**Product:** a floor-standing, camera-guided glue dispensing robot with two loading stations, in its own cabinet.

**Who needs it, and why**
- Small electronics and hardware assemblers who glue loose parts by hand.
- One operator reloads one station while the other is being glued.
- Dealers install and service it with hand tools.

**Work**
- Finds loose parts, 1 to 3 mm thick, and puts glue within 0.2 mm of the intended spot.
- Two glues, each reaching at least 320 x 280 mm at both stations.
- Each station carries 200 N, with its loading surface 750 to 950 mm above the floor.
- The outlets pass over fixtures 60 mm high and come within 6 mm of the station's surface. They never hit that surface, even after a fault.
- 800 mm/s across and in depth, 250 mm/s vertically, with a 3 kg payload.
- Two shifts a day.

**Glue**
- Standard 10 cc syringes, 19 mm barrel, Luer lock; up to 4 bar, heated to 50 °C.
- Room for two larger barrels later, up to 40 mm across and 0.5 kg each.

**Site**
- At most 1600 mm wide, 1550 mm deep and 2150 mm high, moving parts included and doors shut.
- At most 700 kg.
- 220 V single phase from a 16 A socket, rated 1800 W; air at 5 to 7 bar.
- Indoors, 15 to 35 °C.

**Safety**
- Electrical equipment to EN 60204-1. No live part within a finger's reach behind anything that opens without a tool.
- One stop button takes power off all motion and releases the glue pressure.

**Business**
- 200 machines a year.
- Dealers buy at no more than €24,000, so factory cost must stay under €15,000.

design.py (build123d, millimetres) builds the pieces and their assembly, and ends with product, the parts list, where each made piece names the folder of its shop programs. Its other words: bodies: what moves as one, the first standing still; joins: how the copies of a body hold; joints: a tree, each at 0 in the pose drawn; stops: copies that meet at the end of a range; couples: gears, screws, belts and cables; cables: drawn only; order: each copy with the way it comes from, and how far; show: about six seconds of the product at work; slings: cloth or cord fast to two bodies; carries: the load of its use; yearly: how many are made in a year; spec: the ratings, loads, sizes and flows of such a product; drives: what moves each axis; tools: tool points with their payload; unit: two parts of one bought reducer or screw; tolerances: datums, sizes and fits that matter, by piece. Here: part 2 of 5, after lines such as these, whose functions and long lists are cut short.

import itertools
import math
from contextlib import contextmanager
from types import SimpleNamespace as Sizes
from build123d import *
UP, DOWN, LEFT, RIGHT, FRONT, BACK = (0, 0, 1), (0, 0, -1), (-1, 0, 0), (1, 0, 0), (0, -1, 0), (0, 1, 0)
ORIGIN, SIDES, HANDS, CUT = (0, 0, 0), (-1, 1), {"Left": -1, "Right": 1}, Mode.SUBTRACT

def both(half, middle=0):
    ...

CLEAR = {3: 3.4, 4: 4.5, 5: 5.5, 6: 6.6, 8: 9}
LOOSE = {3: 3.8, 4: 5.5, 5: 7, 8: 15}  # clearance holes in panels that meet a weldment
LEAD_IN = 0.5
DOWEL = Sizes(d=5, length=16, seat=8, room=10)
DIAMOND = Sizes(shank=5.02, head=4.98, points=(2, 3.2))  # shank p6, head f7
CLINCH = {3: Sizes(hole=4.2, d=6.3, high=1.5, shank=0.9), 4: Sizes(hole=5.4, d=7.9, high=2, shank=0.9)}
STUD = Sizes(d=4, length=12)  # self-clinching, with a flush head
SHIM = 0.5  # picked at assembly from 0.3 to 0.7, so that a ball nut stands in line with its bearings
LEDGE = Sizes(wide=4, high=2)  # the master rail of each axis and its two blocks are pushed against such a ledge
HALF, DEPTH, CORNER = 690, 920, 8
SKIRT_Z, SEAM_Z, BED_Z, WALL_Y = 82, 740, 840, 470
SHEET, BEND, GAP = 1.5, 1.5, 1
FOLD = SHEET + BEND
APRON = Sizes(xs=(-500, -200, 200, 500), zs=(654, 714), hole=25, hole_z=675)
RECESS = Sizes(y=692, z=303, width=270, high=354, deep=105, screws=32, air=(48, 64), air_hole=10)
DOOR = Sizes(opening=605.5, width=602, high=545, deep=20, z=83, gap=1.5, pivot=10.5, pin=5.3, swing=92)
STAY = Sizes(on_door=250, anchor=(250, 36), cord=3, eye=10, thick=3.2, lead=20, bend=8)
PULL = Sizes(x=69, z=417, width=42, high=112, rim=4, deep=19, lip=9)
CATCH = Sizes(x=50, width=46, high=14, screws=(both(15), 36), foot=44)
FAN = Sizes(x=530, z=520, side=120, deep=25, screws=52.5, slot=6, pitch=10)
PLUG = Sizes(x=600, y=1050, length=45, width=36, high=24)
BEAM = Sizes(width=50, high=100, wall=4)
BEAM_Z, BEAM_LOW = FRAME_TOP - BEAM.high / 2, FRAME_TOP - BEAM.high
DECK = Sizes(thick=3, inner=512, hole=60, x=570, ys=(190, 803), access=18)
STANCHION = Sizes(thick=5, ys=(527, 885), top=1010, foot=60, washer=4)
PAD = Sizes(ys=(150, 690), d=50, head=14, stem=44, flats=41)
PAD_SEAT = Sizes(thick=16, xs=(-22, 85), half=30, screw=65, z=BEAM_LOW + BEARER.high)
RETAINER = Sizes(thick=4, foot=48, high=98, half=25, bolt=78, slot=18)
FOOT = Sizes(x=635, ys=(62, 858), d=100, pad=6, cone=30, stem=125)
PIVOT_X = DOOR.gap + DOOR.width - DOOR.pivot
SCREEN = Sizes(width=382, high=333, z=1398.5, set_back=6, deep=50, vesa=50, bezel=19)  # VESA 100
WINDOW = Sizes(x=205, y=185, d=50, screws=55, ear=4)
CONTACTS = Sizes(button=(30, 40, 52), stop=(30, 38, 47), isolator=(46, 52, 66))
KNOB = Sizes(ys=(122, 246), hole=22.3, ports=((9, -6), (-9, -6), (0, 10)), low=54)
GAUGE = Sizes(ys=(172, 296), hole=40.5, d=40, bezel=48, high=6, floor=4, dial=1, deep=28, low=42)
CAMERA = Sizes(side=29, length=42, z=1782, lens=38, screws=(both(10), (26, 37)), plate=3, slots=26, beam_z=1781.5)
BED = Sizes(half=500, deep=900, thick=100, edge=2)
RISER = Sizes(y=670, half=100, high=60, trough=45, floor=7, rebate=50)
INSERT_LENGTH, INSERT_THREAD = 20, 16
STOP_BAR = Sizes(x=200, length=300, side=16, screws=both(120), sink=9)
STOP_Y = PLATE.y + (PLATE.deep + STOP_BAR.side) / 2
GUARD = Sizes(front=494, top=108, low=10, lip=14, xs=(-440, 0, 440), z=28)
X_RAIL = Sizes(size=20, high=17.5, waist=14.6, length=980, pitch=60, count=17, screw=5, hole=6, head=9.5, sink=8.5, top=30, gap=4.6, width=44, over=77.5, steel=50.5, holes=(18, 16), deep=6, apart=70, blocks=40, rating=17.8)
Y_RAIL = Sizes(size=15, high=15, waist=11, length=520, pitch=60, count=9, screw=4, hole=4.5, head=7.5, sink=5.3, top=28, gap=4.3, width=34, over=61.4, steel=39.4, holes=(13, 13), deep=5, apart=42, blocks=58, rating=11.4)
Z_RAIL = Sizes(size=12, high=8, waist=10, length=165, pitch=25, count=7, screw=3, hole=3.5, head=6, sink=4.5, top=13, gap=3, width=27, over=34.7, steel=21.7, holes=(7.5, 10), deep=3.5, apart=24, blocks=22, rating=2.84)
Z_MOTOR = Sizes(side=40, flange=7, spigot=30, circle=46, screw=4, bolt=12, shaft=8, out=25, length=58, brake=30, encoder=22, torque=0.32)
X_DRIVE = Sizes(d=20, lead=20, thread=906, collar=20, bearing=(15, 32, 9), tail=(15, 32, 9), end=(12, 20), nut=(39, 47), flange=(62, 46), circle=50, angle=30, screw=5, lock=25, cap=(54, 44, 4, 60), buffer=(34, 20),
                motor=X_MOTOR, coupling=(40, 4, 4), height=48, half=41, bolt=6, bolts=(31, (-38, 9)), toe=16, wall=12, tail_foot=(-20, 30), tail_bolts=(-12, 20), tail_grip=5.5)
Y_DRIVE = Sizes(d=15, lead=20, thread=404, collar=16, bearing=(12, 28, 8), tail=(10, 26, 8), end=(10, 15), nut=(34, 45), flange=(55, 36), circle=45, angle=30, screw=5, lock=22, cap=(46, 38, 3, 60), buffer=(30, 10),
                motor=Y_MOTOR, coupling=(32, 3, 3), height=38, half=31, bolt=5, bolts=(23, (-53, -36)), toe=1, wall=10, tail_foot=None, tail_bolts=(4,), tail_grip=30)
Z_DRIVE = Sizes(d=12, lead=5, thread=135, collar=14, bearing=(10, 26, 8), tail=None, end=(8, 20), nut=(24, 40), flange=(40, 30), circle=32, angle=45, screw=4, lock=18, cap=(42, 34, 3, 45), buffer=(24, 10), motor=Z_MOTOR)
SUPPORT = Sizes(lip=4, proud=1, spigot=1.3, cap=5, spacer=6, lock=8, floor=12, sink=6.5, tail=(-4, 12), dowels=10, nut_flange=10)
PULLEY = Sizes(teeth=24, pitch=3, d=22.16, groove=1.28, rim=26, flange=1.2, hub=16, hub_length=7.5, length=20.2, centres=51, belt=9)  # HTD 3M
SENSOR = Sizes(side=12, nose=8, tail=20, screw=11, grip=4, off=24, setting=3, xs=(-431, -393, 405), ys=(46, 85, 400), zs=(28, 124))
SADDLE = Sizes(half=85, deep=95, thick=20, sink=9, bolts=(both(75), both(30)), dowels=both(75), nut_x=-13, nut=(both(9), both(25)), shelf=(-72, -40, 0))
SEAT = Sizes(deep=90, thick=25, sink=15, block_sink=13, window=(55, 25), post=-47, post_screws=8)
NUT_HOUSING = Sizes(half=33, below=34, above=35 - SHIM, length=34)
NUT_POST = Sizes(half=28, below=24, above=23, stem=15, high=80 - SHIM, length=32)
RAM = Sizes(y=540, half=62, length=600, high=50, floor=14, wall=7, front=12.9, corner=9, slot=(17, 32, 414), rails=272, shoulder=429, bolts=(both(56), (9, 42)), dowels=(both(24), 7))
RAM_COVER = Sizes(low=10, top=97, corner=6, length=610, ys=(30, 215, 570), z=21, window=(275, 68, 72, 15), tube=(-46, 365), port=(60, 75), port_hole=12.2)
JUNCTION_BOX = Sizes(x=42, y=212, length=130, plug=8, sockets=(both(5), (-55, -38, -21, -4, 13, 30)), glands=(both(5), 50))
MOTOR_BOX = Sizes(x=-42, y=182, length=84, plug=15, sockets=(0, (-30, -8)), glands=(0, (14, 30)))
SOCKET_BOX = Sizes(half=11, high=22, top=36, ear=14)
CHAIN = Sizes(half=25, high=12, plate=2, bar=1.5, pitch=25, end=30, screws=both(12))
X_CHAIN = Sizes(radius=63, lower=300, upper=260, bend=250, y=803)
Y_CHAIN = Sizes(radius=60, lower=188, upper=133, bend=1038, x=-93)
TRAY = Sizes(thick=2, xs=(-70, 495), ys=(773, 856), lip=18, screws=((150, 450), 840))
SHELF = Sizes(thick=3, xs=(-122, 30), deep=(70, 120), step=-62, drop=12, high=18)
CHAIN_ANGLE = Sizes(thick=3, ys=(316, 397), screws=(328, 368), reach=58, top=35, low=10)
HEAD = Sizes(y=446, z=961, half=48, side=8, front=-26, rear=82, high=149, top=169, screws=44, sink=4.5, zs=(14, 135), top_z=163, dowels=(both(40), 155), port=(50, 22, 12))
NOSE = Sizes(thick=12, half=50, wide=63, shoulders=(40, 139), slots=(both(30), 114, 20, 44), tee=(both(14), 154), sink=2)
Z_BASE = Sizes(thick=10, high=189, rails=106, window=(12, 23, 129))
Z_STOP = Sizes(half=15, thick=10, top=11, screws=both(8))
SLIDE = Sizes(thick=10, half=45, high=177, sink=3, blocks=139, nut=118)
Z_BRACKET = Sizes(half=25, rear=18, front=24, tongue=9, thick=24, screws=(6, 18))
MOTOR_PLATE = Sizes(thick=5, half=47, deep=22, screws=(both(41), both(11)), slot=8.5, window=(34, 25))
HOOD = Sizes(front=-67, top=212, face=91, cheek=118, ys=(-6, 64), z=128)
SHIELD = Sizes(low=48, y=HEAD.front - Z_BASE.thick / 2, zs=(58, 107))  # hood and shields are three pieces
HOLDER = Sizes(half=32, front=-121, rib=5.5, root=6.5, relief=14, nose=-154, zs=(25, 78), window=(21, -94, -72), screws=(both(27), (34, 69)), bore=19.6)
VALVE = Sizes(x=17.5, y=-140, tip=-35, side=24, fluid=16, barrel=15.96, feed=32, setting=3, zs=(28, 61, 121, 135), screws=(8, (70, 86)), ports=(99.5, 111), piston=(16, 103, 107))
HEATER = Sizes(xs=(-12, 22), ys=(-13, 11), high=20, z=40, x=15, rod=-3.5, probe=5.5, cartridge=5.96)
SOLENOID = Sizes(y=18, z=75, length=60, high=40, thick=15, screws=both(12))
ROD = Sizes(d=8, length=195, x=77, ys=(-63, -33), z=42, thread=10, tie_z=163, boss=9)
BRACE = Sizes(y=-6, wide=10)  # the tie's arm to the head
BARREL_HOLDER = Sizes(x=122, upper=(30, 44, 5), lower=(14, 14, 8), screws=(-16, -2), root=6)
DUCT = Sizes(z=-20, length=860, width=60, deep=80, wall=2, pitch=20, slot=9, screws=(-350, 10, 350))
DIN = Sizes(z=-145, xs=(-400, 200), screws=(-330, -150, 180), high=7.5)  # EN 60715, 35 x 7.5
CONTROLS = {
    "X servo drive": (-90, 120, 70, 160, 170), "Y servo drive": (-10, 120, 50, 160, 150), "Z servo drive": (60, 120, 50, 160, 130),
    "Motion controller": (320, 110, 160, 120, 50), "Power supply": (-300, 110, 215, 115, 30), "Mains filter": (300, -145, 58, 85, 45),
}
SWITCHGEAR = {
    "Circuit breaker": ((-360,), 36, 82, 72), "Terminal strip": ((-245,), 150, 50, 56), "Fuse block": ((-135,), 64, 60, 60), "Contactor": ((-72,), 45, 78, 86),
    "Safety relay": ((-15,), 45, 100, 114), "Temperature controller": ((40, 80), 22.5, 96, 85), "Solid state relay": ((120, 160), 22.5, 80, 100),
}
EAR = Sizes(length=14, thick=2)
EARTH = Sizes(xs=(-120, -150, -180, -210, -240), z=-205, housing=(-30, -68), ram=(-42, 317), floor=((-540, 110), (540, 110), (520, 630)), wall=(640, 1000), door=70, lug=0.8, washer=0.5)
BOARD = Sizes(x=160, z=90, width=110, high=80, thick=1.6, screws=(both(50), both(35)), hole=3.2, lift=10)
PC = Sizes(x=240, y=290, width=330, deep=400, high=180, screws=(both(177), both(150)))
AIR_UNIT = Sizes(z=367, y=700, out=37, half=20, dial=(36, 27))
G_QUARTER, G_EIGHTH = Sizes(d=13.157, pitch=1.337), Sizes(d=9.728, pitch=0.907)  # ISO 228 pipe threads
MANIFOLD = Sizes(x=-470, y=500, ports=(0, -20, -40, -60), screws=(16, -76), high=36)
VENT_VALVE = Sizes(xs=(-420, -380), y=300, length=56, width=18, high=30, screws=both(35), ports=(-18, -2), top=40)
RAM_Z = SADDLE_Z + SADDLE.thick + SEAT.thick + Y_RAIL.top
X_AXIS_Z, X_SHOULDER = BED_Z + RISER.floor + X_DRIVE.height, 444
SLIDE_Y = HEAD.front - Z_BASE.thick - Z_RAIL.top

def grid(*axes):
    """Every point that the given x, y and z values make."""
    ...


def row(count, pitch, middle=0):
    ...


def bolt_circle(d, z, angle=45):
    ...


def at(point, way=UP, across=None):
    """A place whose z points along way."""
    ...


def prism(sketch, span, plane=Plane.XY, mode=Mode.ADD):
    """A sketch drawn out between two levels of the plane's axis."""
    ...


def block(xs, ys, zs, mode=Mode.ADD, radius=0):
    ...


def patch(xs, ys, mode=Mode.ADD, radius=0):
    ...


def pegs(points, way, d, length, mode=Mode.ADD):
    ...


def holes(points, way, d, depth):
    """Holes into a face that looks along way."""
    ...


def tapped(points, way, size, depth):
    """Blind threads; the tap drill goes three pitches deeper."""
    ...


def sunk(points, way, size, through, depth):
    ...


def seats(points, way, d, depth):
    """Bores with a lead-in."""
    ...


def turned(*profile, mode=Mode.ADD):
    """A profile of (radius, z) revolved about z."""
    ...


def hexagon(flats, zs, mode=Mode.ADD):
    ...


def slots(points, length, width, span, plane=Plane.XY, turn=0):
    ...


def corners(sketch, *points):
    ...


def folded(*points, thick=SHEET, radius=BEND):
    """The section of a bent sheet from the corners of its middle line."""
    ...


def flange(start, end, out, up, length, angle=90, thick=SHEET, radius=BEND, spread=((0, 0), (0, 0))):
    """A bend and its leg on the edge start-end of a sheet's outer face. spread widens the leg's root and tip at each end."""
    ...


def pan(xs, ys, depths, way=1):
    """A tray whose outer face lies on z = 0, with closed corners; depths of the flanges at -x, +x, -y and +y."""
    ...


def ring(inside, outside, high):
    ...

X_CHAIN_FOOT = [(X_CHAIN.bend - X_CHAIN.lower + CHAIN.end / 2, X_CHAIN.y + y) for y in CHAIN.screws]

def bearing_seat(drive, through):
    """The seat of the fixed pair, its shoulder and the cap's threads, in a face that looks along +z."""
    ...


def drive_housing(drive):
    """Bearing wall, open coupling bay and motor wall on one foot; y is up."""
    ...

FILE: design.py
def tail_block(drive):
    """Carries the floating bearing; z = 0 is the end of the ball thread. On X a long foot takes the buffer's blow, on Y the ram's front wall."""
    top, (near, far) = drive.tail[1] / 2 + 5, SUPPORT.tail
    with BuildPart() as support:
        block(both(drive.half), (-drive.height, top), SUPPORT.tail)
        if drive.tail_foot:
            block(both(drive.half), (-drive.height, SUPPORT.floor - drive.height), drive.tail_foot)
        seats(grid(0, 0, far), UP, drive.tail[1], far + 1)
        holes(grid(0, 0, far), UP, drive.d + 2, far - near)
        sunk(grid(both(drive.bolts[0]), top, drive.tail_bolts), BACK, drive.bolt, top + drive.height, top + drive.height - drive.tail_grip)
        seats(grid(both(SUPPORT.dowels), -drive.height, (near + far) / 2), FRONT, DOWEL.d, DOWEL.room)
    return support.part


def bearing_cap(drive):
    """Its spigot clamps the outer rings; the flange stays 0.3 off the housing, more than the two rings can lack in width."""
    outside, circle, screw, angle = drive.cap
    spigot, bore = drive.bearing[1] / 2 - 0.05, drive.collar / 2 + 1
    with BuildPart() as cap:
        turned((spigot - 2.45, 0), (spigot - 0.3, 0), (spigot, 0.3), (spigot, SUPPORT.spigot), (outside / 2, SUPPORT.spigot), (outside / 2, SUPPORT.cap),
               (bore, SUPPORT.cap), (bore, SUPPORT.proud), (spigot - 2.45, SUPPORT.proud))
        holes(bolt_circle(circle, SUPPORT.cap, angle), UP, CLEAR[screw], SUPPORT.cap)
    return cap.part


def bearing_spacer(drive):
    return ring(drive.bearing[0] + 0.2, drive.bearing[0] + 5, SUPPORT.spacer)


def nut_seat(drive, length):
    """The ball nut's pilot bore and flange threads, in the face z = 0."""
    seats([ORIGIN], DOWN, drive.nut[0], length)
    tapped(bolt_circle(drive.circle, 0, drive.angle), DOWN, drive.screw, 11)


X_EARTH = (EARTH.housing[0], SUPPORT.floor - X_DRIVE.height, EARTH.housing[1])


def make_x_drive_housing():
    """With a thread for the earth wire, since the granite insulates it."""
    with BuildPart() as housing:
        add(drive_housing(X_DRIVE))
        holes([X_EARTH], BACK, 4, SUPPORT.floor)
    return housing.part


def make_y_drive_housing():
    return drive_housing(Y_DRIVE)


def make_x_tail_support():
    return tail_block(X_DRIVE)


def make_y_tail_support():
    return tail_block(Y_DRIVE)


def make_x_bearing_cap():
    return bearing_cap(X_DRIVE)


def make_y_bearing_cap():
    return bearing_cap(Y_DRIVE)


def make_z_bearing_cap():
    return bearing_cap(Z_DRIVE)


def make_x_spacer():
    return bearing_spacer(X_DRIVE)


def make_y_spacer():
    return bearing_spacer(Y_DRIVE)


def make_z_spacer():
    return bearing_spacer(Z_DRIVE)


def make_x_nut_housing():
    s = NUT_HOUSING
    with BuildPart() as housing:
        block(both(s.half), (-s.below, s.above), (0, s.length))
        nut_seat(X_DRIVE, s.length)
        tapped([(y, s.above, s.length / 2 + x) for x, y in grid(*SADDLE.nut)], BACK, 6, 12)
    return housing.part


def make_y_nut_post():
    s = NUT_POST
    with BuildPart() as post:
        with BuildSketch() as outline:
            patch(both(s.half), (-s.below, s.above), radius=2)
            patch(both(s.stem), (-s.high, 0))
            fillet(corners(outline, *grid(both(s.stem), -s.below)), 6.5)
        extrude(amount=s.length)
        nut_seat(Y_DRIVE, s.length)
        tapped(grid(both(SEAT.post_screws), -s.high, both(SEAT.post_screws, s.length / 2)), FRONT, 5, 11)
    return post.part


def nut_shim(width, length, screws, size):
    with BuildPart() as shim:
        block(both(width / 2), both(length / 2), (0, SHIM), radius=2)
        holes([(x, y, SHIM) for x, y in screws], UP, CLEAR[size], SHIM)
    return shim.part


def make_x_nut_shim():
    return nut_shim(NUT_HOUSING.length, 2 * NUT_HOUSING.half, grid(*SADDLE.nut), 6)


def make_y_nut_shim():
    return nut_shim(2 * NUT_POST.stem, NUT_POST.length, grid(both(SEAT.post_screws), both(SEAT.post_screws)), 5)


def make_z_nut_shim():
    return nut_shim(2 * Z_BRACKET.tongue, Z_BRACKET.thick, grid(0, [z - Z_BRACKET.thick / 2 for z in Z_BRACKET.screws]), 4)


# ======== Saddle and ram

X_BLOCK_SCREWS = [(x + u, y + v) for x, y in grid(both(X_RAIL.blocks), both(X_RAIL.apart)) for u, v in grid(*map(both, X_RAIL.holes))]
Y_BLOCK_SCREWS = [(x + v, y + u) for x, y in grid(both(Y_RAIL.apart), both(Y_RAIL.blocks)) for u, v in grid(*map(both, Y_RAIL.holes))]
Z_BLOCK_SCREWS = [(x + v, z + u) for x, z in grid(both(Z_RAIL.apart), both(Z_RAIL.blocks, SLIDE.blocks)) for u, v in grid(*map(both, Z_RAIL.holes))]
POST_SCREWS = grid(both(SEAT.post_screws), both(SEAT.post_screws, SEAT.post))
X_NUT_SCREWS = [(SADDLE.nut_x + x, y) for x, y in grid(*SADDLE.nut)]


def ledge(rail, width, way=-1):
    """The span of a ledge beside a rail or block of that width, from the axis's middle; way is -1 on its inner side."""
    edge = rail.apart + way * width / 2
    return (edge, edge + way * LEDGE.wide)


SADDLE_LEDGE = [-y for y in ledge(X_RAIL, X_RAIL.width)]
SEAT_LEDGE, RAM_LEDGE = ledge(Y_RAIL, Y_RAIL.width), ledge(Y_RAIL, Y_RAIL.size)
SLIDE_LEDGE, BASE_LEDGE = ledge(Z_RAIL, Z_RAIL.width, 1), ledge(Z_RAIL, Z_RAIL.size)


def make_saddle():
    t = SADDLE.thick
    with BuildPart() as saddle:
        block(both(SADDLE.half), both(SADDLE.deep), (0, t), radius=4)
        block(both(SADDLE.half), SADDLE_LEDGE, (-LEDGE.high, 0))
        sunk([(x, y, t) for x, y in X_BLOCK_SCREWS], UP, 5, t, SADDLE.sink)
        sunk([(x, y, t) for x, y in X_NUT_SCREWS], UP, 6, t, SADDLE.sink)
        tapped(grid(*SADDLE.bolts, t), UP, 6, 12)
        seats(grid(SADDLE.dowels, 0, t), UP, DOWEL.d, DOWEL.seat)
        tapped(grid(SADDLE.shelf, SADDLE.deep, t / 2), BACK, 5, 14)
    return saddle.part


def make_ram_seat():
    """The four Y blocks and the nut post stand on it; it is dowelled to the saddle."""
    t = SEAT.thick
    with BuildPart() as seat:
        block(both(SADDLE.half), both(SEAT.deep), (0, t), radius=4)
        block(SEAT_LEDGE, both(SEAT.deep), (t, t + LEDGE.high))
        block(*map(both, SEAT.window), (0, t + LEDGE.high), CUT, 10)
        sunk([(x, y, 0) for x, y in Y_BLOCK_SCREWS], DOWN, 4, t, SEAT.block_sink)
        sunk([(x, y, 0) for x, y in POST_SCREWS], DOWN, 5, t, SEAT.sink)
        sunk(grid(*SADDLE.bolts, t), UP, 6, t, SEAT.sink)
        seats(grid(SADDLE.dowels, 0, 0), DOWN, DOWEL.d, DOWEL.room)
    return seat.part


def drive_feet(drive):
    """Screws and dowels under a drive, as (across, along its screw)."""
    tail = drive.thread + sum(SUPPORT.tail) / 2
    return grid(both(drive.bolts[0]), (*drive.bolts[1], *(drive.thread + z for z in drive.tail_bolts))), grid(both(SUPPORT.dowels), (-SUPPORT.dowels, tail))


Y_SENSORS = [at((SENSOR.off, y, RAM.floor), UP, way) for y, way in zip(SENSOR.ys, (BACK, BACK, FRONT))]
X_SENSORS = [at((x, RISER.y + SENSOR.off, RISER.floor), UP, way) for x, way in zip(SENSOR.xs, (RIGHT, RIGHT, LEFT))]


def spot(place, *point):
    """A point of a placed piece."""
    return tuple((place * Pos(*point)).position)


def box_ears(box):
    return both((box.length + SOCKET_BOX.ear) / 2)


def make_ram():
    """A channel, open at the tail, with a slot for the nut post. Its front wall stands 0.1 in front of the screw's tail support and backs it against the buffer's blow."""
    screws, dowels = drive_feet(Y_DRIVE)
    with BuildPart() as ram:
        block(both(RAM.half), (0, RAM.length), (0, RAM.high))
        block(RAM_LEDGE, (0, RAM.length), (-LEDGE.high, 0))
        block(both(RAM.half - RAM.wall), (RAM.front, 2 * RAM.length), (RAM.floor, RAM.high), CUT, RAM.corner)
        block(both(RAM.slot[0]), RAM.slot[1:], (0, RAM.floor), CUT, RAM.corner)
        holes(grid(both(Y_RAIL.apart), row(Y_RAIL.count, Y_RAIL.pitch, RAM.rails), 0), DOWN, Y_RAIL.screw, RAM.floor)
        holes([(x, RAM.shoulder - z, 0) for x, z in screws], DOWN, Y_DRIVE.bolt, RAM.floor)
        seats([(x, RAM.shoulder - z, RAM.floor) for x, z in dowels], UP, DOWEL.d, DOWEL.seat)
        tapped([spot(place, SENSOR.screw, 0, 0) for place in Y_SENSORS], UP, 3, 7)
        holes([(box.x, box.y + y, 0) for box in (JUNCTION_BOX, MOTOR_BOX) for y in box_ears(box)], DOWN, 3, RAM.floor)
        holes(grid(*EARTH.ram, 0), DOWN, 4, RAM.floor)
        for side in SIDES:
            holes(grid(side * RAM.half, RAM_COVER.ys, RAM_COVER.z), (side, 0, 0), 4, RAM.wall)
        holes(grid(-RAM.half, CHAIN_ANGLE.screws, RAM_COVER.z), LEFT, 4, RAM.wall)
        tapped(grid(RAM.bolts[0], 0, RAM.bolts[1]), FRONT, 5, 11.5)
        seats(grid(RAM.dowels[0], 0, RAM.dowels[1]), FRONT, DOWEL.d, DOWEL.seat)
    return ram.part


NOTCH_TOP = RAM_COVER.window[1] + RAM_COVER.window[3]


def make_ram_cover():
    """The notch for the cables is open below, so that the cover lifts off with them in place."""
    s, x, z = RAM_COVER, RAM.half + SHEET / 2, RAM_COVER.top - SHEET / 2
    flat, end = RAM.half - s.corner, s.length - FOLD
    with BuildSketch() as notch:
        patch(both(s.window[2] / 2, s.window[0]), (0, NOTCH_TOP), radius=CORNER)
    with BuildPart() as cover:
        prism(folded((-x, s.low), (-x, z), (x, z), (x, s.low), radius=s.corner), (GAP / 2, end), Plane.XZ)
        flange((-flat, end, s.top), (flat, end, s.top), BACK, DOWN, s.top - s.low - FOLD, spread=((s.corner - 1, s.corner + 1),) * 2)
        prism(notch.sketch, (-RAM.half - SHEET, 0), Plane.YZ, CUT)
        slots(grid(0, row(5, 10, 52)), 80, 5, (end, s.length), Plane.XZ)  # vents behind the motor
        holes(grid(RAM.half + SHEET, s.ys, s.z), RIGHT, LOOSE[4], 2 * (RAM.half + SHEET))
        holes(grid(-RAM.half, CHAIN_ANGLE.screws, s.z), RIGHT, LOOSE[4], SHEET)
        holes(grid(*s.tube, s.top), UP, RECESS.air_hole, SHEET)
        holes(grid(RAM.half + SHEET, *s.port), RIGHT, s.port_hole, 2 * (RAM.half + SHEET))
    return cover.part


SADDLE_REAR = RISER.y + SADDLE.deep
SHELF_SCREWS = ([(X_CHAIN.bend - X_CHAIN.upper + CHAIN.end / 2, X_CHAIN.y + y - SADDLE_REAR) for y in CHAIN.screws]
                + [(Y_CHAIN.x + x, Y_CHAIN.bend - Y_CHAIN.lower + CHAIN.end / 2 - SADDLE_REAR) for x in CHAIN.screws])
ANGLE_SCREWS = [(Y_CHAIN.x + x + RAM.half + SHEET, Y_CHAIN.bend - Y_CHAIN.upper + CHAIN.end / 2 - RAM.y) for x in CHAIN.screws]


def make_chain_shelf():
    """On the saddle's rear face, y = 0: the X chain ends on it and the Y chain begins."""
    s, t = SHELF, SHELF.thick
    low = -s.drop - t
    with BuildPart() as shelf:
        with BuildSketch(Plane.XY.offset(low)) as plan:
            patch(s.xs, (2 * t, s.deep[0]))
            patch((s.xs[0], s.step), (2 * t, s.deep[1]))
            fillet(plan.vertices().filter_by(lambda v: v.Y > 3 * t), 4)
        extrude(amount=t)
        flange((s.xs[0], 2 * t, low), (s.xs[1], 2 * t, low), FRONT, UP, s.high - low - 2 * t, thick=t, radius=t)
        holes(grid(SADDLE.shelf, t, SADDLE.thick / 2), BACK, LOOSE[5] - 0.5, t)
        holes([(x, y, -s.drop) for x, y in SHELF_SCREWS], UP, CLEAR[5], t)
    return shelf.part


def make_chain_angle():
    """On the left face of the ram's cover, x = 0; it stays behind the front wall with the ram run out."""
    s, t = CHAIN_ANGLE, CHAIN_ANGLE.thick
    with BuildPart() as angle:
        prism(folded((-t / 2, s.low), (-t / 2, s.top - t / 2), (-s.reach, s.top - t / 2), thick=t, radius=t), s.ys, Plane.XZ)
        holes(grid(0, s.screws, RAM_COVER.z), RIGHT, CLEAR[4], t)
        holes([(x, y, s.top) for x, y in ANGLE_SCREWS], UP, CLEAR[5], t)
    return angle.part


# ======== Head

RAM_RISE = RAM_Z - HEAD.z
HEAD_SCREWS = grid(both(HEAD.screws), (*HEAD.zs, HEAD.top_z))


def make_nose_plate():
    """Its front face is y = 0; it is screwed to the ram from the front, through the shoulders outside the cheeks."""
    t, (low, high) = NOSE.thick, NOSE.shoulders
    with BuildPart() as plate:
        with BuildSketch(Plane.XZ):
            Polygon((0, 0), (NOSE.half, 0), (NOSE.wide, low), (NOSE.wide, high), (NOSE.half, HEAD.top), (0, HEAD.top), align=None)
            mirror(about=Plane.YZ)
        extrude(amount=-t)
        slots(grid(*NOSE.slots[:2]), NOSE.slots[3], NOSE.slots[2], (0, t), Plane.XZ, 90)
        sunk([(x, t, z) for x, z in HEAD_SCREWS], BACK, 4, t, HEAD.sink)
        sunk([(x, 0, RAM_RISE + z) for x, z in grid(*RAM.bolts)], FRONT, 5, t, NOSE.sink)
        seats(grid(HEAD.dowels[0], 0, HEAD.dowels[1]), FRONT, DOWEL.d, DOWEL.seat + 0.5)
        seats(grid(RAM.dowels[0], t, RAM_RISE + RAM.dowels[1]), BACK, DOWEL.d, DOWEL.seat + 0.5)
        holes(grid(NOSE.tee[0], t, NOSE.tee[1]), BACK, 3, t)
    return plate.part


def make_head_cheek():
    """The same plate on both sides; x = 0 is its middle plane."""
    x = HEAD.side / 2
    with BuildPart() as cheek:
        block(both(x), (HEAD.front, HEAD.rear), (0, HEAD.high))
        tapped(grid(0, HEAD.front, HEAD.zs), FRONT, 4, 11)
        tapped(grid(0, HEAD.rear, HEAD.zs), BACK, 4, 11)
        holes(grid(x, *HEAD.port[:2]), RIGHT, HEAD.port[2], HEAD.side)
        holes(grid(x, BARREL_HOLDER.screws, ROD.z - BARREL_HOLDER.lower[2] / 2), RIGHT, CLEAR[4], HEAD.side)
        holes(grid(x, Z_STOP.screws, Z_STOP.top - Z_STOP.thick / 2), RIGHT, CLEAR[4], HEAD.side)
        holes(grid(x, HOOD.ys, HOOD.z) + grid(x, [SOLENOID.y + y for y in SOLENOID.screws], SOLENOID.z) + grid(x, SENSOR.screw, SENSOR.zs), RIGHT, 3, HEAD.side)
    return cheek.part


def make_head_top():
    """In the Z drive's frame: +z is down and +y forward."""
    t, zero = HEAD.top - HEAD.high, HEAD.high + SUPPORT.proud
    with BuildPart() as plate:
        block(both(HEAD.half), (-HEAD.rear, -HEAD.front), (SUPPORT.proud - t, SUPPORT.proud))
        bearing_seat(Z_DRIVE, t)
        block(both(MOTOR_PLATE.window[0]), both(MOTOR_PLATE.window[1], -PULLEY.centres), (-t, t), CUT, 5.5)
        tapped([(x, y - PULLEY.centres, SUPPORT.proud - t) for x, y in grid(*MOTOR_PLATE.screws)], DOWN, 4, 9)
        for y, way in ((-HEAD.front, BACK), (-HEAD.rear, FRONT)):
            tapped(grid(both(HEAD.screws), y, zero - HEAD.top_z), way, 4, 11)
            seats(grid(HEAD.dowels[0], y, zero - HEAD.dowels[1]), way, DOWEL.d, DOWEL.seat)
        for side in SIDES:
            tapped(grid(side * HEAD.half, -BRACE.y, zero - ROD.tie_z), (side, 0, 0), 4, 11)
    return plate.part


def make_z_motor_plate():
    """Its slots tension the belt."""
    s = MOTOR_PLATE
    with BuildPart() as plate:
        block(both(s.half), both(s.deep), (0, s.thick), radius=3)
        seats([ORIGIN], DOWN, Z_MOTOR.spigot, s.thick)
        holes(bolt_circle(Z_MOTOR.circle, 0), DOWN, Z_MOTOR.screw, s.thick)
        slots(grid(*s.screws), s.slot, CLEAR[4], (0, s.thick), turn=90)
    return plate.part


def make_z_base():
    """Its rear face is y = 0; the Z rails lie on its front."""
    t, (half, low, top) = Z_BASE.thick, Z_BASE.window
    with BuildPart() as base:
        with BuildSketch(Plane.XZ):
            patch(both(HEAD.half), (0, Z_BASE.high))
            patch(both(half), (low, top), CUT, 4.5)
        extrude(amount=t)
        block(BASE_LEDGE, (-t - LEDGE.high, -t), (0, Z_BASE.high))
        holes([(x, 0, z) for x, z in HEAD_SCREWS], BACK, CLEAR[4], t)
        holes(grid(both(Z_RAIL.apart), 0, row(Z_RAIL.count, Z_RAIL.pitch, Z_BASE.rails)), BACK, Z_RAIL.screw, t)
        seats(grid(HEAD.dowels[0], 0, HEAD.dowels[1]), BACK, DOWEL.d, t)
        for side in SIDES:
            tapped(grid(side * HEAD.half, -t / 2, SHIELD.zs), (side, 0, 0), 3, 7.5)
    return base.part


def make_z_stop():
    """A bridge between the cheeks, under the Z screw's end; it carries the lower buffer."""
    half = HEAD.half - HEAD.side
    with BuildPart() as bridge:
        block(both(half), both(Z_STOP.half), both(Z_STOP.thick / 2))
        for side in SIDES:
            tapped(grid(side * half, Z_STOP.screws, 0), (side, 0, 0), 4, 10)
    return bridge.part


def make_z_nut_bracket():
    """In the ball nut's frame; the tongue reaches through the Z base to the slide."""
    s = Z_BRACKET
    with BuildPart() as bracket:
        with BuildSketch() as outline:
            patch(both(s.half), (-s.rear, s.front), radius=2)
            patch(both(s.tongue), (0, -SLIDE_Y - SHIM))
            fillet(corners(outline, *grid(both(s.tongue), s.front)), 5.5)
        extrude(amount=s.thick)
        nut_seat(Z_DRIVE, s.thick)
        tapped(grid(0, -SLIDE_Y - SHIM, s.screws), BACK, 4, 11.5)
    return bracket.part


TONGUE_SCREWS = [(0, SLIDE.nut - z) for z in Z_BRACKET.screws]


def make_z_slide():
    """Its rear face is y = 0."""
    t = SLIDE.thick
    with BuildPart() as slide:
        with BuildSketch(Plane.XZ):
            patch(both(SLIDE.half), (0, SLIDE.high), radius=3)
        extrude(amount=t)
        block(SLIDE_LEDGE, (0, LEDGE.high), (0, SLIDE.high))
        sunk([(x, -t, z) for x, z in Z_BLOCK_SCREWS], FRONT, 3, t, SLIDE.sink)
        sunk([(x, -t, z) for x, z in TONGUE_SCREWS], FRONT, 4, t, HEAD.sink)
        sunk([(x, 0, z) for x, z in grid(*HOLDER.screws)], BACK, 4, t, HEAD.sink)
    return slide.part


def valve_screws(side):
    """Each valve takes one diagonal of the rib's four threads, as (y, z) on the head."""
    y, zs = VALVE.screws
    return [(VALVE.y - side * y, VALVE.tip + zs[0]), (VALVE.y + side * y, VALVE.tip + zs[1])]


def make_valve_holder():
    """Its rear face is y = 0; the syringes stand in its bores, and the valves flank its rib, with their backs against two shoulders."""
    s, rear = HOLDER, SLIDE_Y - SLIDE.thick
    with BuildPart() as holder:
        with BuildSketch(Plane.XY.offset(s.zs[0])) as plan:
            patch(both(s.half), (s.front - rear, 0))
            patch(both(s.rib), (s.nose - rear, 0))
            for side in SIDES:
                patch((side * (s.rib + s.relief), side * s.half), (VALVE.y + VALVE.side / 2 - rear, 0))
            fillet(corners(plan, *grid(both(s.rib) + both(s.rib + s.relief), s.front - rear)), s.root)
            patch(both(s.window[0]), [y - rear for y in s.window[1:]], CUT, 7)
        extrude(amount=s.zs[1] - s.zs[0])
        seats(grid(both(VALVE.x), VALVE.y + VALVE.feed - rear, s.zs[1]), UP, s.bore, s.zs[1] - s.zs[0])
        holes([(s.rib, y - rear, z) for side in SIDES for y, z in valve_screws(side)], RIGHT, 3, 2 * s.rib)
        tapped([(x, 0, z) for x, z in grid(*s.screws)], BACK, 4, 11.5)
    return holder.part


def make_heater_block():
    """About the valve's axis; the left one is the same block turned over."""
    s, top = HEATER, HEATER.high / 2
    with BuildPart() as heater:
        block(s.xs, s.ys, both(top), radius=2)
        seats(grid(0, 0, top), UP, VALVE.fluid, s.high)
        seats(grid(0, 0, -top), DOWN, VALVE.fluid, s.high)
        seats(grid(s.x, s.ys[1], s.rod), BACK, 6, 20)
        tapped(grid(s.x, s.ys[1], s.probe), BACK, 3, 6)
        holes(grid(0, s.ys[0], 0), FRONT, 3, -s.ys[0])
        holes(grid(s.xs[1], 0, s.rod), RIGHT, 3, s.xs[1] - s.x)
    return heater.part


def make_head_hood():
    """Top at z = 0; it covers the belt and the top of the Z guide."""
    half = HEAD.half + SHEET
    with BuildPart() as hood:
        pan(both(half), (HOOD.front, HEAD.rear + SHEET), [HOOD.top - z for z in (HOOD.cheek, HOOD.cheek, HOOD.face, HEAD.top + GAP)], -1)
        holes(grid(half, HOOD.ys, HOOD.z - HOOD.top), RIGHT, LOOSE[3], 2 * half)
        holes(grid(half, BRACE.y, ROD.tie_z - HOOD.top), RIGHT, LOOSE[4], 2 * half)
    return hood.part


def make_rail_shield():
    """Carries the hood's side on down past the Z rails; x = 0 is its middle plane."""
    with BuildPart() as shield:
        with BuildSketch(Plane.YZ):
            patch((HOOD.front, HEAD.front), (SHIELD.low, HOOD.cheek - GAP / 2), radius=1)
        extrude(amount=SHEET / 2, both=True)
        holes(grid(SHEET / 2, SHIELD.y, SHIELD.zs), RIGHT, CLEAR[3], SHEET)
    return shield.part


def make_holder_rod():
    r = ROD.d / 2
    with BuildPart() as rod:
        turned((0, 0), (r - LEAD_IN, 0), (r, LEAD_IN), (r, ROD.length - LEAD_IN), (r - LEAD_IN, ROD.length), (0, ROD.length))
        tapped([ORIGIN], DOWN, 4, ROD.thread)
        tapped(grid(0, 0, ROD.length), UP, 4, ROD.thread)
    return rod.part


ROD_Y, ROD_HALF, BARREL_X = sum(ROD.ys) / 2, (ROD.ys[1] - ROD.ys[0]) / 2, BARREL_HOLDER.x - ROD.x


def make_lower_barrel_holder():
    """About the point between two rods; the eye takes the neck of a glue barrel."""
    radius, eye, thick = BARREL_HOLDER.lower
    with BuildPart() as holder:
        with BuildSketch() as plan:
            patch((HEAD.half - ROD.x, ROD.boss), (-ROD_HALF - ROD.boss, BARREL_HOLDER.root - ROD_Y), radius=3)
            patch((0, BARREL_X), both(radius))
            fillet(corners(plan, *grid(ROD.boss, both(radius))), 4.5)
            with Locations((BARREL_X, 0)):
                Circle(radius)
                Circle(eye / 2, mode=CUT)
        extrude(amount=thick / 2, both=True)
        holes(grid(0, both(ROD_HALF), thick / 2), UP, CLEAR[4], thick)
        tapped(grid(HEAD.half - ROD.x, [y - ROD_Y for y in BARREL_HOLDER.screws], 0), LEFT, 4, 9)
    return holder.part


def make_upper_barrel_holder():
    radius, eye, thick = BARREL_HOLDER.upper
    with BuildPart() as holder:
        with BuildSketch() as plan:
            patch((-ROD.boss, BARREL_X + radius), both(ROD_HALF + ROD.boss))
            fillet(plan.vertices().group_by(Axis.X)[-1], 20)
            with Locations((BARREL_X, 0)):
                Circle(eye / 2, mode=CUT)
        extrude(amount=thick / 2, both=True)
        holes(grid(0, both(ROD_HALF), thick / 2), UP, CLEAR[4], thick)
    return holder.part


def make_rod_tie():
    """Braces two rods against the head's top plate; the left one is the same tie turned over."""
    top, end, root = ROD.d / 2, ROD_HALF + ROD.boss, HEAD.half + SHEET - ROD.x
    with BuildPart() as tie:
        with BuildSketch() as plan:
            patch(both(ROD.boss), both(end), radius=4)
            patch((root, 0), (end - BRACE.wide, end))
            patch((root, root + BRACE.wide), (end - BRACE.wide, BRACE.y - ROD_Y + 6))
            fillet(corners(plan, (-ROD.boss, end - BRACE.wide), (root + BRACE.wide, end)), 4.5)
        extrude(amount=top, both=True)
        for side in SIDES:
            seats(grid(0, both(ROD_HALF), side * top), (0, 0, side), ROD.d + 0.2, ROD.d)
        holes(grid(ROD.boss, both(ROD_HALF), 0), RIGHT, 3, ROD.boss)
        holes(grid(root, BRACE.y - ROD_Y, 0), LEFT, CLEAR[4], BRACE.wide)
    return tie.part


# ======== Bought parts: fasteners

def shank(size, length):
    return (0, -length), (0.38 * size, -length), (size / 2, 0.12 * size - length), (size / 2, 0)


def make_cap_screw(size, length):  # ISO 4762
    head, key = {3: (5.5, 2.5), 4: (7, 3), 5: (8.5, 4), 6: (10, 5), 8: (13, 6)}[size]
    with BuildPart() as screw:
        turned(*shank(size, length), (head / 2, 0), (head / 2, 0.9 * size), (0.45 * head, size), (0, size))
        hexagon(key, (0.45 * size, size), CUT)
    return screw.part


def make_button_screw(size, length):  # ISO 7380
    head, high, key = 1.9 * size, 0.55 * size, {3: 2, 4: 2.5, 5: 3}[size]
    with BuildPart() as screw:
        turned(*shank(size, length), (head / 2, 0), (head / 2, 0.15 * high), (0.45 * head, 0.4 * high), (0.22 * head, high), (0, high))
        hexagon(key, (0.4 * high, high), CUT)
    return screw.part


def make_set_screw(size, length):  # ISO 4026
    with BuildPart() as screw:
        turned(*shank(size, length), (0, 0))
        hexagon(size / 2, (-0.4 * size, 0), CUT)
    return screw.part


def make_shoulder_screw():
    """Shoulder screw 5 x 6, M4; z = 0 is the shoulder's end."""
    with BuildPart() as pin:
        turned(*shank(4, 5), (2.49, 0), (2.49, 6), (4.5, 6), (4.5, 10), (0, 10))
        hexagon(2.5, (7.5, 10), CUT)
    return pin.part


def make_hinge_washer():
    return ring(5.3, 10, 1)


def make_wide_washer():  # DIN 6340
    return ring(8.4, 23, STANCHION.washer)


def make_dowel():  # ISO 2338
    r = DOWEL.d / 2
    with BuildPart() as pin:
        turned((0, 0), (r - 0.5, 0), (r, 0.5), (r, DOWEL.length - 0.5), (r - 0.5, DOWEL.length), (0, DOWEL.length))
    return pin.part


def make_diamond_pin():
    """The shank is pressed in; the head slips, and bears only on two lands, toward +y and -y."""
    r, head, (x, y) = DIAMOND.shank / 2, DIAMOND.head / 2, DIAMOND.points
    with BuildPart() as pin:
        turned((0, 0), (r - LEAD_IN, 0), (r, LEAD_IN), (r, DOWEL.seat), (head, DOWEL.seat), (head, DOWEL.length - LEAD_IN), (head - LEAD_IN, DOWEL.length), (0, DOWEL.length))
        with BuildSketch(Plane.XY.offset(DOWEL.seat)):
            Circle(DOWEL.d)
            Polygon((x, 0), (0, y), (-x, 0), (0, -y), align=None, mode=CUT)
        extrude(amount=DOWEL.length, mode=CUT)
    return pin.part


def hex_nut(size, flats, high):
    with BuildPart() as nut:
        hexagon(flats, (0, high))
        holes([ORIGIN], DOWN, size, high)
    return nut.part


def make_jam_nut():  # ISO 4035 M16
    return hex_nut(16, 24, 8)


def make_panel_nut():
    return hex_nut(22, 26, 5)


def make_gauge_nut():
    return hex_nut(GAUGE.d, 46, 5)


def make_gland_nut():
    return hex_nut(20, 24, 3)


def make_bulkhead_nut():
    return hex_nut(12, 15, 2.5)


def make_nut():  # ISO 4032 M4
    return hex_nut(4, 7, 3.2)


def make_nyloc_nut(size):  # ISO 10511
    flats, high, over = {4: (7, 3.2, 5), 5: (8, 4.7, 6.2)}[size]
    with BuildPart() as nut:
        add(hex_nut(size, flats, high))
        turned((size / 2, high), (0.47 * flats, high), (0.4 * flats, over), (size / 2, over))
    return nut.part


def make_clinch_nut(size):
    s = CLINCH[size]
    with BuildPart() as nut:
        turned((size / 2, -s.shank), (s.hole / 2, -s.shank), (s.hole / 2, 0), (s.d / 2, 0), (s.d / 2, s.high), (size / 2, s.high))
    return nut.part


def make_stud():
    r, length = STUD.d / 2, STUD.length
    with BuildPart() as stud:
        turned((0, 0), (r, 0), (r, length - LEAD_IN), (r - LEAD_IN, length), (0, length))
    return stud.part


def make_insert(size, depth=INSERT_THREAD):
    """Bonded into the granite, 0.2 under its face."""
    with BuildPart() as insert:
        turned((0, -INSERT_LENGTH), (size + 0.9, -INSERT_LENGTH), (size + 0.9, -0.2), (size / 2, -0.2), (size / 2, -depth), (0, -depth))
    return insert.part


def snap_bush(hole, grip, rim=3, wall=1.2, slit=0):
    """Its rim lies on z = 0 and its barb catches behind the panel."""
    r = hole / 2
    with BuildPart() as bush:
        turned((r - wall, -grip - 3), (r - 0.4, -grip - 3), (r + 0.4, -grip), (r - 0.1, -grip), (r - 0.1, 0), (r + rim, 0), (r + rim - 0.5, 1.5), (r - wall, 1.5))
        if slit:
            with Locations((0, 0, -grip - 3)), PolarLocations(r, 6):
                Box(4 * wall, 1.5, 2 * slit, mode=CUT)
    return bush.part


def make_apron_bush():
    return snap_bush(APRON.hole, SHEET + BEAM.width, wall=2)


def make_deck_bush():
    return snap_bush(DECK.hole, DECK.thick, slit=5.5)


def make_lead_seal(piece, grip):
    """A grommet closed by a membrane, which is pierced where each lead passes."""
    into = PLACES[piece][0].inverse()
    with BuildPart() as seal:
        add(snap_bush(DECK.hole, grip))
        pegs(grid(0, 0, -1.5), UP, DECK.hole - 2, 3)
        for lead in CABLES:
            points = [spot(into, *point) for _, point, _ in lead["through"]]
            for a, b in zip(points, points[1:]):
                if a[2] * b[2] < 0 and math.hypot(a[0], a[1]) < DECK.hole / 2:
                    holes([(a[0], a[1], 1.5)], UP, lead["d"] + 0.2, 3)
    return seal.part


def make_tube_grommet():
    return snap_bush(RECESS.air_hole, SHEET, 2)


def make_edge_guard():
    """A rubber channel along y; the sheet's edge lies on z = 0."""
    with BuildPart() as guard:
        block(both(2.5), both(RAM_COVER.window[2] / 2 - CORNER), (-2, 6))
        block(both(SHEET / 2 - 0.04), both(RAM_COVER.window[2]), (0, 6), CUT)
    return guard.part


# ======== Bought parts: bed and cabinet

X_FEET = [[(X_SHOULDER - z, RISER.y + x, RISER.floor) for x, z in pattern] for pattern in drive_feet(X_DRIVE)]
X_RAIL_SCREWS = grid(row(X_RAIL.count, X_RAIL.pitch), both(X_RAIL.apart, RISER.y), RISER.high)
STOP_SCREWS = [(side * STOP_BAR.x + x, STOP_Y, 0) for side in SIDES for x in STOP_BAR.screws]
RETAINER_Z = PAD_SEAT.z + PAD_SEAT.thick
INSERTS = [  # piece, size, points, face
    ("Insert M5", 5, X_RAIL_SCREWS + STOP_SCREWS + [(x, y, -RISER.rebate) for x, y in grid(*TRAY.screws) + X_CHAIN_FOOT], UP),
    ("Insert M5", 5, grid(GUARD.xs, RISER.y - RISER.half, GUARD.z), FRONT),
    ("Insert M6", 6, X_FEET[0], UP),
    ("Dowel bush", 5, X_FEET[1], UP),
    ("Insert M3", 3, [spot(place, SENSOR.screw, 0, 0) for place in X_SENSORS], UP),
    *(("Insert M8", 8, grid(side * BED.half, PAD.ys, RETAINER_Z + RETAINER.bolt - BED_Z), (side, 0, 0)) for side in SIDES),
]


def make_granite_bed():
    """One stone with its riser, the front rail's ledge and a rebate for the X chain; sawn, lapped and drilled by a stone works."""
    with BuildPart() as bed:
        block(both(BED.half), (0, BED.deep), (-BED.thick, 0))
        chamfer(bed.edges().filter_by(Axis.X), BED.edge)
        block(both(BED.half), both(RISER.half, RISER.y), (0, RISER.high))
        block(both(BED.half), both(RISER.trough, RISER.y), (RISER.floor, RISER.high), CUT)
        block(both(BED.half), (RISER.y - X_RAIL.apart + X_RAIL.size / 2, RISER.y - RISER.trough), (RISER.high, RISER.high + LEDGE.high))
        block(both(BED.half), (RISER.y + RISER.half, BED.deep), (-RISER.rebate, 0), CUT)
        for _, size, points, way in INSERTS:
            holes(points, way, 2 * size + 2, INSERT_LENGTH)
    return bed.part


def make_foot():
    r = FOOT.d / 2
    with BuildPart() as foot:
        turned((0, FOOT.pad), (r, FOOT.pad), (r, FOOT.pad + 5), (r - 5, FOOT.pad + 10), (15, FOOT.cone), (8, FOOT.cone), (8, FOOT.stem - 1), (7, FOOT.stem), (0, FOOT.stem))
        hexagon(22, (FOOT.cone, FOOT.cone + 10))
    return foot.part


def make_foot_pad():
    with BuildPart() as pad:
        pegs([ORIGIN], UP, FOOT.d - 2, FOOT.pad)
    return pad.part


def make_door_pull():
    """A flush cup whose rim lies on z = 0, with a barb at each end; the fingers hook behind the lip on its +x side."""
    x, y = PULL.width / 2 - PULL.rim - 0.2, PULL.high / 2 - PULL.rim - 0.2
    with BuildPart() as pull:
        block(both(PULL.width / 2), both(PULL.high / 2), (0, 2), radius=3)
        block(both(x), both(y), (-PULL.deep, 0), radius=2)
        block(both(6), both(y + 0.7), (-SHEET - 2, -SHEET))
        block(both(x - 1.5), both(y - 6), (1.5 - PULL.deep, 2), CUT, 3)
        block((x - 1.5 - PULL.lip, x), both(y - 3), (-1, 1))
    return pull.part


def stay_stud(angle):
    """Where the right door's stay is fixed, with the door so far open."""
    return PIVOT_X - STAY.on_door * math.cos(math.radians(angle)), DOOR.pivot - STAY.on_door * math.sin(math.radians(angle))


def make_door_stay():
    """A cord with two eyes, hanging slack; it is taut before the door's edge meets the panel. The door's eye lies under the origin."""
    span, taut = (math.dist(stay_stud(angle), STAY.anchor) for angle in (0, DOOR.swing))
    rise, z = BEAM_LOW - (DOOR.z + DOOR.high - SHEET), -STAY.thick / 2
    low = z - (taut - span - rise + (8 - 2 * math.pi) * STAY.bend) / 2
    eyes, start = [ORIGIN, (span, 0, rise)], STAY.eye / 2 - 1
    with BuildPart() as stay:
        with BuildLine(Plane.XZ):
            FilletPolyline((start, z), (STAY.lead, z), (STAY.lead, low), (span - STAY.lead, low), (span - STAY.lead, z + rise), (span - start, z + rise), radius=STAY.bend)
        with BuildSketch(Plane(origin=(start, 0, z), z_dir=RIGHT)):
            Circle(STAY.cord / 2)
        sweep()
        pegs(eyes, DOWN, STAY.eye, STAY.thick)
        holes(eyes, UP, CLEAR[4], STAY.thick)
    return stay.part


def make_door_catch():
    with BuildPart() as catch:
        block(both(CATCH.width / 2), (SHEET, 20), (0, CATCH.high))
        block(both(CATCH.width / 2), (SHEET, CATCH.foot), (0, EAR.thick))
        holes(grid(*CATCH.screws, 0), DOWN, CLEAR[4], EAR.thick)
    return catch.part

def make_fan():
    r = FAN.side / 2
    with BuildPart() as fan:
        block(both(r), both(r), (0, FAN.deep), radius=6)
        holes([ORIGIN], DOWN, FAN.side - 4, FAN.deep)
        pegs([ORIGIN], UP, 44, FAN.deep - 1)
        with Locations((0, 0, 1.5)), PolarLocations(0, 2, 45, 180):
            Box(FAN.side, 5, 3)
        with Locations(*(Rot(0, 0, k * 360 / 7) * Pos(37, 0, 14) * Rot(35, 0, 0) for k in range(7))):
            Box(36, 26, 1.5)
        holes(grid(both(FAN.screws), both(FAN.screws), 0), DOWN, 4, FAN.deep)
    return fan.part


def make_isolator_handle():
    with BuildPart() as handle:
        block(both(32), both(32), (0, 4), radius=5)
        pegs([ORIGIN], UP, 52, 16)
        block(both(6), both(26), (16, 34), radius=3)
        pegs([ORIGIN], DOWN, 22, 15)
    return handle.part


def contact_block(width, length, deep):
    """Clips on the end of a 22 mm barrel."""
    with BuildPart() as contacts:
        block(both(width / 2), both(length / 2), (-deep, -15), radius=2)
        holes(grid(both(width / 4), both(length / 2 - 6), -deep), DOWN, 6, 3)
    return contacts.part


def make_isolator_contacts():
    return contact_block(*CONTACTS.isolator)


def make_cable_gland():
    with BuildPart() as gland:
        turned((4.5, -9), (10, -9), (10, 5), (12, 5), (12, 20), (8, 26), (4.5, 26))
        hexagon(24, (0, 5))
        holes([ORIGIN], DOWN, 9, 5)
    return gland.part


def make_mains_plug():
    """Its cord leaves at the origin, along +x."""
    with BuildPart() as plug:
        block((-PLUG.length, -12), both(PLUG.width / 2), both(PLUG.high / 2), radius=5)
        pegs([ORIGIN], LEFT, 12, 14)
        for y, z in ((-8, -5), (8, -5), (0, 6)):
            block((-PLUG.length - 18, -PLUG.length), both(0.75, y), both(3.2, z))
    return plug.part


def make_air_unit():
    """Filter regulator about its bracket's back: z out of the wall, y up, the G1/4 inlet toward +x."""
    out, half = AIR_UNIT.out, AIR_UNIT.half
    with BuildPart() as unit:
        block(both(RECESS.screws + 8), (half, 2 * half), (0, EAR.thick))
        block(both(half + EAR.thick), (half, half + EAR.thick), (0, out + half))
        block(both(half), both(half), both(half, out))
        pegs(grid(0, half, out), BACK, 28, 32)
        pegs(grid(0, -half, out), FRONT, 34, 62)
        pegs(grid(0, -half, out), FRONT, 10, 76)
        pegs(grid(-half, 0, out), LEFT, 13, 26)
        pegs(grid(-2 * half, 0, out), DOWN, 12, half)
        holes(grid(half, 0, out), RIGHT, G_QUARTER.d, 11)
        holes(grid(0, 0, out + half), UP, G_EIGHTH.d, 9)
        holes(grid(both(RECESS.screws), 30, 0), DOWN, CLEAR[4], EAR.thick)
    return unit.part


def bezel(d, floor, top):
    """The profile of a gauge's rim, which is rolled over its dial."""
    r, face = d / 2, floor + GAUGE.dial
    return (r - 1, top), (r - 1, face), (r, face), (r, floor), (0, floor)


def make_air_gauge():
    r, (dial, floor) = G_EIGHTH.d / 2, AIR_UNIT.dial
    with BuildPart() as gauge:
        turned((0, -7), (r, -7), (r, 0), (7, 0), (7, 5), (20, 5), (21, 30), *bezel(dial, floor, 30))
    return gauge.part


def make_air_plug():
    """The shop's air hose snaps on it."""
    r = G_QUARTER.d / 2
    with BuildPart() as plug:
        turned((0, -9), (r, -9), (r, 17), (5, 19), (5, 21), (r, 23), (r, 25), (5.5, 26), (5.5, 33), (5, 34), (0, 34))
        hexagon(15, (0, 7))
        holes(grid(0, 0, 34), UP, 7.2, 43)
    return plug.part


def make_air_manifold():
    with BuildPart() as manifold:
        block(both(10), (MANIFOLD.screws[1] - 6, MANIFOLD.screws[0] + 6), (0, EAR.thick))
        block(both(10), (MANIFOLD.ports[-1] - 10, 10), (0, 22))
        pegs(grid(0, MANIFOLD.ports, 0), UP, 12, MANIFOLD.high)
        holes(grid(0, MANIFOLD.screws, 0), DOWN, CLEAR[4], EAR.thick)
    return manifold.part


def make_vent_valve():
    """Inlet and outlet on top, the coil behind them; without current it vents its outlet through the silencer in front."""
    s = VENT_VALVE
    with BuildPart() as valve:
        block(both(s.width / 2), both(s.screws[1] + 6), (0, EAR.thick), radius=2)
        block(both(s.width / 2), both(s.length / 2), (0, s.high), radius=1)
        pegs(grid(0, s.ports, 0), UP, 10, s.top)
        pegs(grid(0, -s.length / 2, s.high - 8), FRONT, 8, 2)
        holes(grid(0, s.screws, 0), DOWN, CLEAR[4], EAR.thick)
    return valve.part


# ======== Bought parts: controls

def make_control(name):
    """A case on two ears, with its plugs in front; the servo drives have fins."""
    _, _, width, high, deep = CONTROLS[name]
    with BuildPart() as case:
        block(both(width / 2), both(high / 2), (0, deep))
        block(both(12), both(high / 2 + EAR.length), (0, EAR.thick), radius=3)
        holes(grid(0, both((high + EAR.length) / 2), 0), DOWN, CLEAR[4], EAR.thick)
        if "servo" in name:
            for x, y, length in ((10, 55, 22), (10, 15, 40), (-10, -45, 50)):
                block(both(10, x), both(length / 2, y), (deep, deep + 10))
            for z in row(9, 12, deep / 2):
                block((-width / 2, 10 - width / 2), both(high / 2), both(4, z), CUT)
        else:
            block(both(width / 2 - 6), (3 - high / 2, 15 - high / 2), (deep, deep + 8))
            holes(grid(row(int(width / 10) - 2, 10), 9 - high / 2, deep + 8), UP, 5, 3)
    return case.part


def make_switchgear(name):
    """Stands on the DIN rail, whose top is z = DIN.high, and hooks under its lips."""
    _, width, high, deep = SWITCHGEAR[name]
    with BuildPart() as case:
        block(both(width / 2), both(high / 2), (4, deep - 10))
        block(both(width / 2), both(high / 4), (deep - 10, deep))
        block(both(width / 2), both(17.5), (DIN.high - 1, DIN.high), CUT)
        block(both(width / 2), both(17), (0, DIN.high), CUT)
        holes(grid(row(int(width / 7), 7), both(high / 2 - 6), deep - 10), UP, 4.5, 4)
    return case.part


def make_din_rail():
    with BuildPart() as rail:
        block(DIN.xs, both(13.5), (0, DIN.high))
        block(DIN.xs, both(17.5), (DIN.high - 1, DIN.high))
        block(DIN.xs, both(12.5), (1, DIN.high), CUT)
        slots(grid(DIN.screws, 0), 8, CLEAR[4], (0, 1))
    return rail.part


def make_wire_duct():
    with BuildPart() as duct:
        block(both(DUCT.length / 2), both(DUCT.width / 2), (0, DUCT.deep))
        block(both(DUCT.length / 2), both(DUCT.width / 2 - DUCT.wall), (DUCT.wall, DUCT.deep), CUT)
        with Locations(*grid(row(int(DUCT.length / DUCT.pitch), DUCT.pitch), 0, DUCT.deep / 2 + 6)):
            Box(DUCT.slot, DUCT.width, DUCT.deep, mode=CUT)
        slots(grid(DUCT.screws, 0), 8, CLEAR[4], (0, DUCT.wall))
    return duct.part


def make_earth_lug():
    with BuildPart() as lug:
        block(both(4), (-4, 14), (0, EARTH.lug), radius=3)
        block(both(2.5), (7, 16), (0, 5))
        holes([ORIGIN], DOWN, 4.3, 1)
    return lug.part


def make_toothed_washer():  # DIN 6798 A, drawn pressed flat
    return ring(4.3, 8, EARTH.washer)


def make_standoff():
    with BuildPart() as standoff:
        hexagon(5.5, (0, BOARD.lift))
        pegs([ORIGIN], DOWN, 3, 6)
        holes(grid(0, 0, BOARD.lift), UP, 3, 7.5)
    return standoff.part


def make_industrial_pc():
    with BuildPart() as pc:
        block(both(PC.width / 2), both(PC.deep / 2), (0, PC.high), radius=4)
        block(both(PC.width / 2 + 22), both(PC.deep / 2 - 30), (0, EAR.thick), radius=4)
        holes(grid(*PC.screws, 0), DOWN, CLEAR[4], EAR.thick)
        slots(grid(-60, row(9, 14, PC.high / 2)), 150, 6, both(3, -PC.deep / 2), Plane.XZ)
        block((50, 150), both(3, -PC.deep / 2), (120, 160), CUT)
    return pc.part


def make_monitor():
    """About the middle of its front; z points to the viewer."""
    x, y = SCREEN.width / 2 - GAP, SCREEN.high / 2 - GAP
    with BuildPart() as monitor:
        block(both(x), both(y), (-24, 0), radius=3)
        block(both(x - 40), both(y - 45), (-SCREEN.deep, 0), radius=20)
        block(both(x - SCREEN.bezel), both(y - SCREEN.bezel), (-5, 0), CUT)
        holes(grid(both(SCREEN.vesa), both(SCREEN.vesa), -SCREEN.deep), DOWN, 4, 10)
    return monitor.part


def make_monitor_screen():
    with BuildPart() as screen:
        block(both(SCREEN.width / 2 - GAP - SCREEN.bezel), both(SCREEN.high / 2 - GAP - SCREEN.bezel), (-5, -3))
    return screen.part


def make_camera():
    half = CAMERA.side / 2
    with BuildPart() as camera:
        block(both(half), both(half), (0, CAMERA.length), radius=1.5)
        block(both(8), both(7), (0, CAMERA.length + 18))
        holes([ORIGIN], DOWN, 25.4, 6)  # C-mount
        holes([(x, half, z) for x, z in grid(*CAMERA.screws)], BACK, 3, 6)
    return camera.part


def make_lens():
    with BuildPart() as lens:
        turned((0, 3 - CAMERA.lens), (11, 3 - CAMERA.lens), (12, -CAMERA.lens), (14, -CAMERA.lens), (14, -22), (13, -22), (13, -16), (14, -16), (14, 0), (12.7, 0), (12.7, 4), (0, 4))
    return lens.part


def make_ring_light():
    with BuildPart() as lamp:
        block(both(WINDOW.screws + 6), both(7), (0, WINDOW.ear), radius=5)
        block(both(35), (-35, 35), (0, 18), radius=34)
        turned((0, 0), (24, 0), (17, 6), (17, 18), (0, 18), mode=CUT)
        holes(grid(both(WINDOW.screws), 0, 0), DOWN, CLEAR[4], WINDOW.ear)
    return lamp.part


def make_push_button():
    with BuildPart() as button:
        turned((0, -15), (11, -15), (11, 0), (14.75, 0), (14.75, 10), (13.5, 11), (11.5, 11), (11.5, 9), (11, 9), (11, 11), (0, 11))
    return button.part


def make_button_contacts():
    return contact_block(*CONTACTS.button)


def make_stop_collar():
    with BuildPart() as collar:
        turned((0, -15), (11, -15), (11, 0), (30, 0), (30, 1), (14.75, 1), (14.75, 11), (0, 11))
    return collar.part


def make_stop_mushroom():
    with BuildPart() as head:
        turned((0, 11), (9, 11), (9, 17), (19, 18), (20, 20), (20, 35), (17, 38), (0, 39))
    return head.part


def make_stop_contacts():
    return contact_block(*CONTACTS.stop)


def make_glue_regulator():
    with BuildPart() as regulator:
        turned((0, -14), (11, -14), (11, 8), (9, 8), (9, 10), (3, 10), (3, 20), (0, 20))
        block(both(18), both(18), (-44, -SHEET), radius=4)
        pegs([(x, y, -KNOB.low) for x, y in KNOB.ports], UP, 10, 10)
    return regulator.part


def make_regulator_knob():
    with BuildPart() as knob:
        turned((0, 20), (3, 20), (3, 10), (14, 10), (14, 22), (12, 24), (0, 24))
        with Locations((0, 0, 17)), PolarLocations(14.5, 12):
            Cylinder(1.5, 14, mode=CUT)
    return knob.part


def make_glue_gauge():
    """Its bezel lies on z = 0; the tube is pushed in underneath."""
    r, rim = GAUGE.d / 2, GAUGE.bezel / 2
    with BuildPart() as gauge:
        turned((0, -GAUGE.low), (5, -GAUGE.low), (5, -GAUGE.deep), (r - 1, -GAUGE.deep), (r - 1, -10), (r, -10), (r, 0), (rim, 0), (rim, GAUGE.high - 2), (rim - 2, GAUGE.high),
               *bezel(GAUGE.d, GAUGE.floor, GAUGE.high))
    return gauge.part


def make_gauge_dial(d, floor):  # its pane is left off
    r, top = d / 2, floor + GAUGE.dial
    with BuildPart() as dial:
        pegs(grid(0, 0, floor), UP, d, GAUGE.dial)
        with Locations((0, 0, top)), PolarLocations(r - 4, 9, -45, 270, endpoint=True):
            Box(4, 0.8, 0.6, mode=CUT)
        block(both(0.6), (-4, r - 7), (top, top + 0.6))
    return dial.part


# ======== Bought parts: motion

def rail_section(rail, play):
    w, n, h = rail.size / 2 + play, rail.waist / 2 + play, rail.high
    with BuildSketch() as section:
        Polygon((0, 0), (w, 0), (w, 0.45 * h), (n, 0.58 * h), (n, 0.68 * h), (w, 0.8 * h), (w, 0.95 * h + play), (w - 0.05 * h, h + play), (0, h + play), align=None)
        mirror(about=Plane.YZ)
    return section.sketch


def make_rail(rail):
    with BuildPart() as bar:
        prism(rail_section(rail, 0), both(rail.length / 2), Plane.YZ)
        with Locations(*grid(row(rail.count, rail.pitch), 0, rail.high)):
            CounterBoreHole(rail.hole / 2, rail.head / 2, rail.sink)
    return bar.part
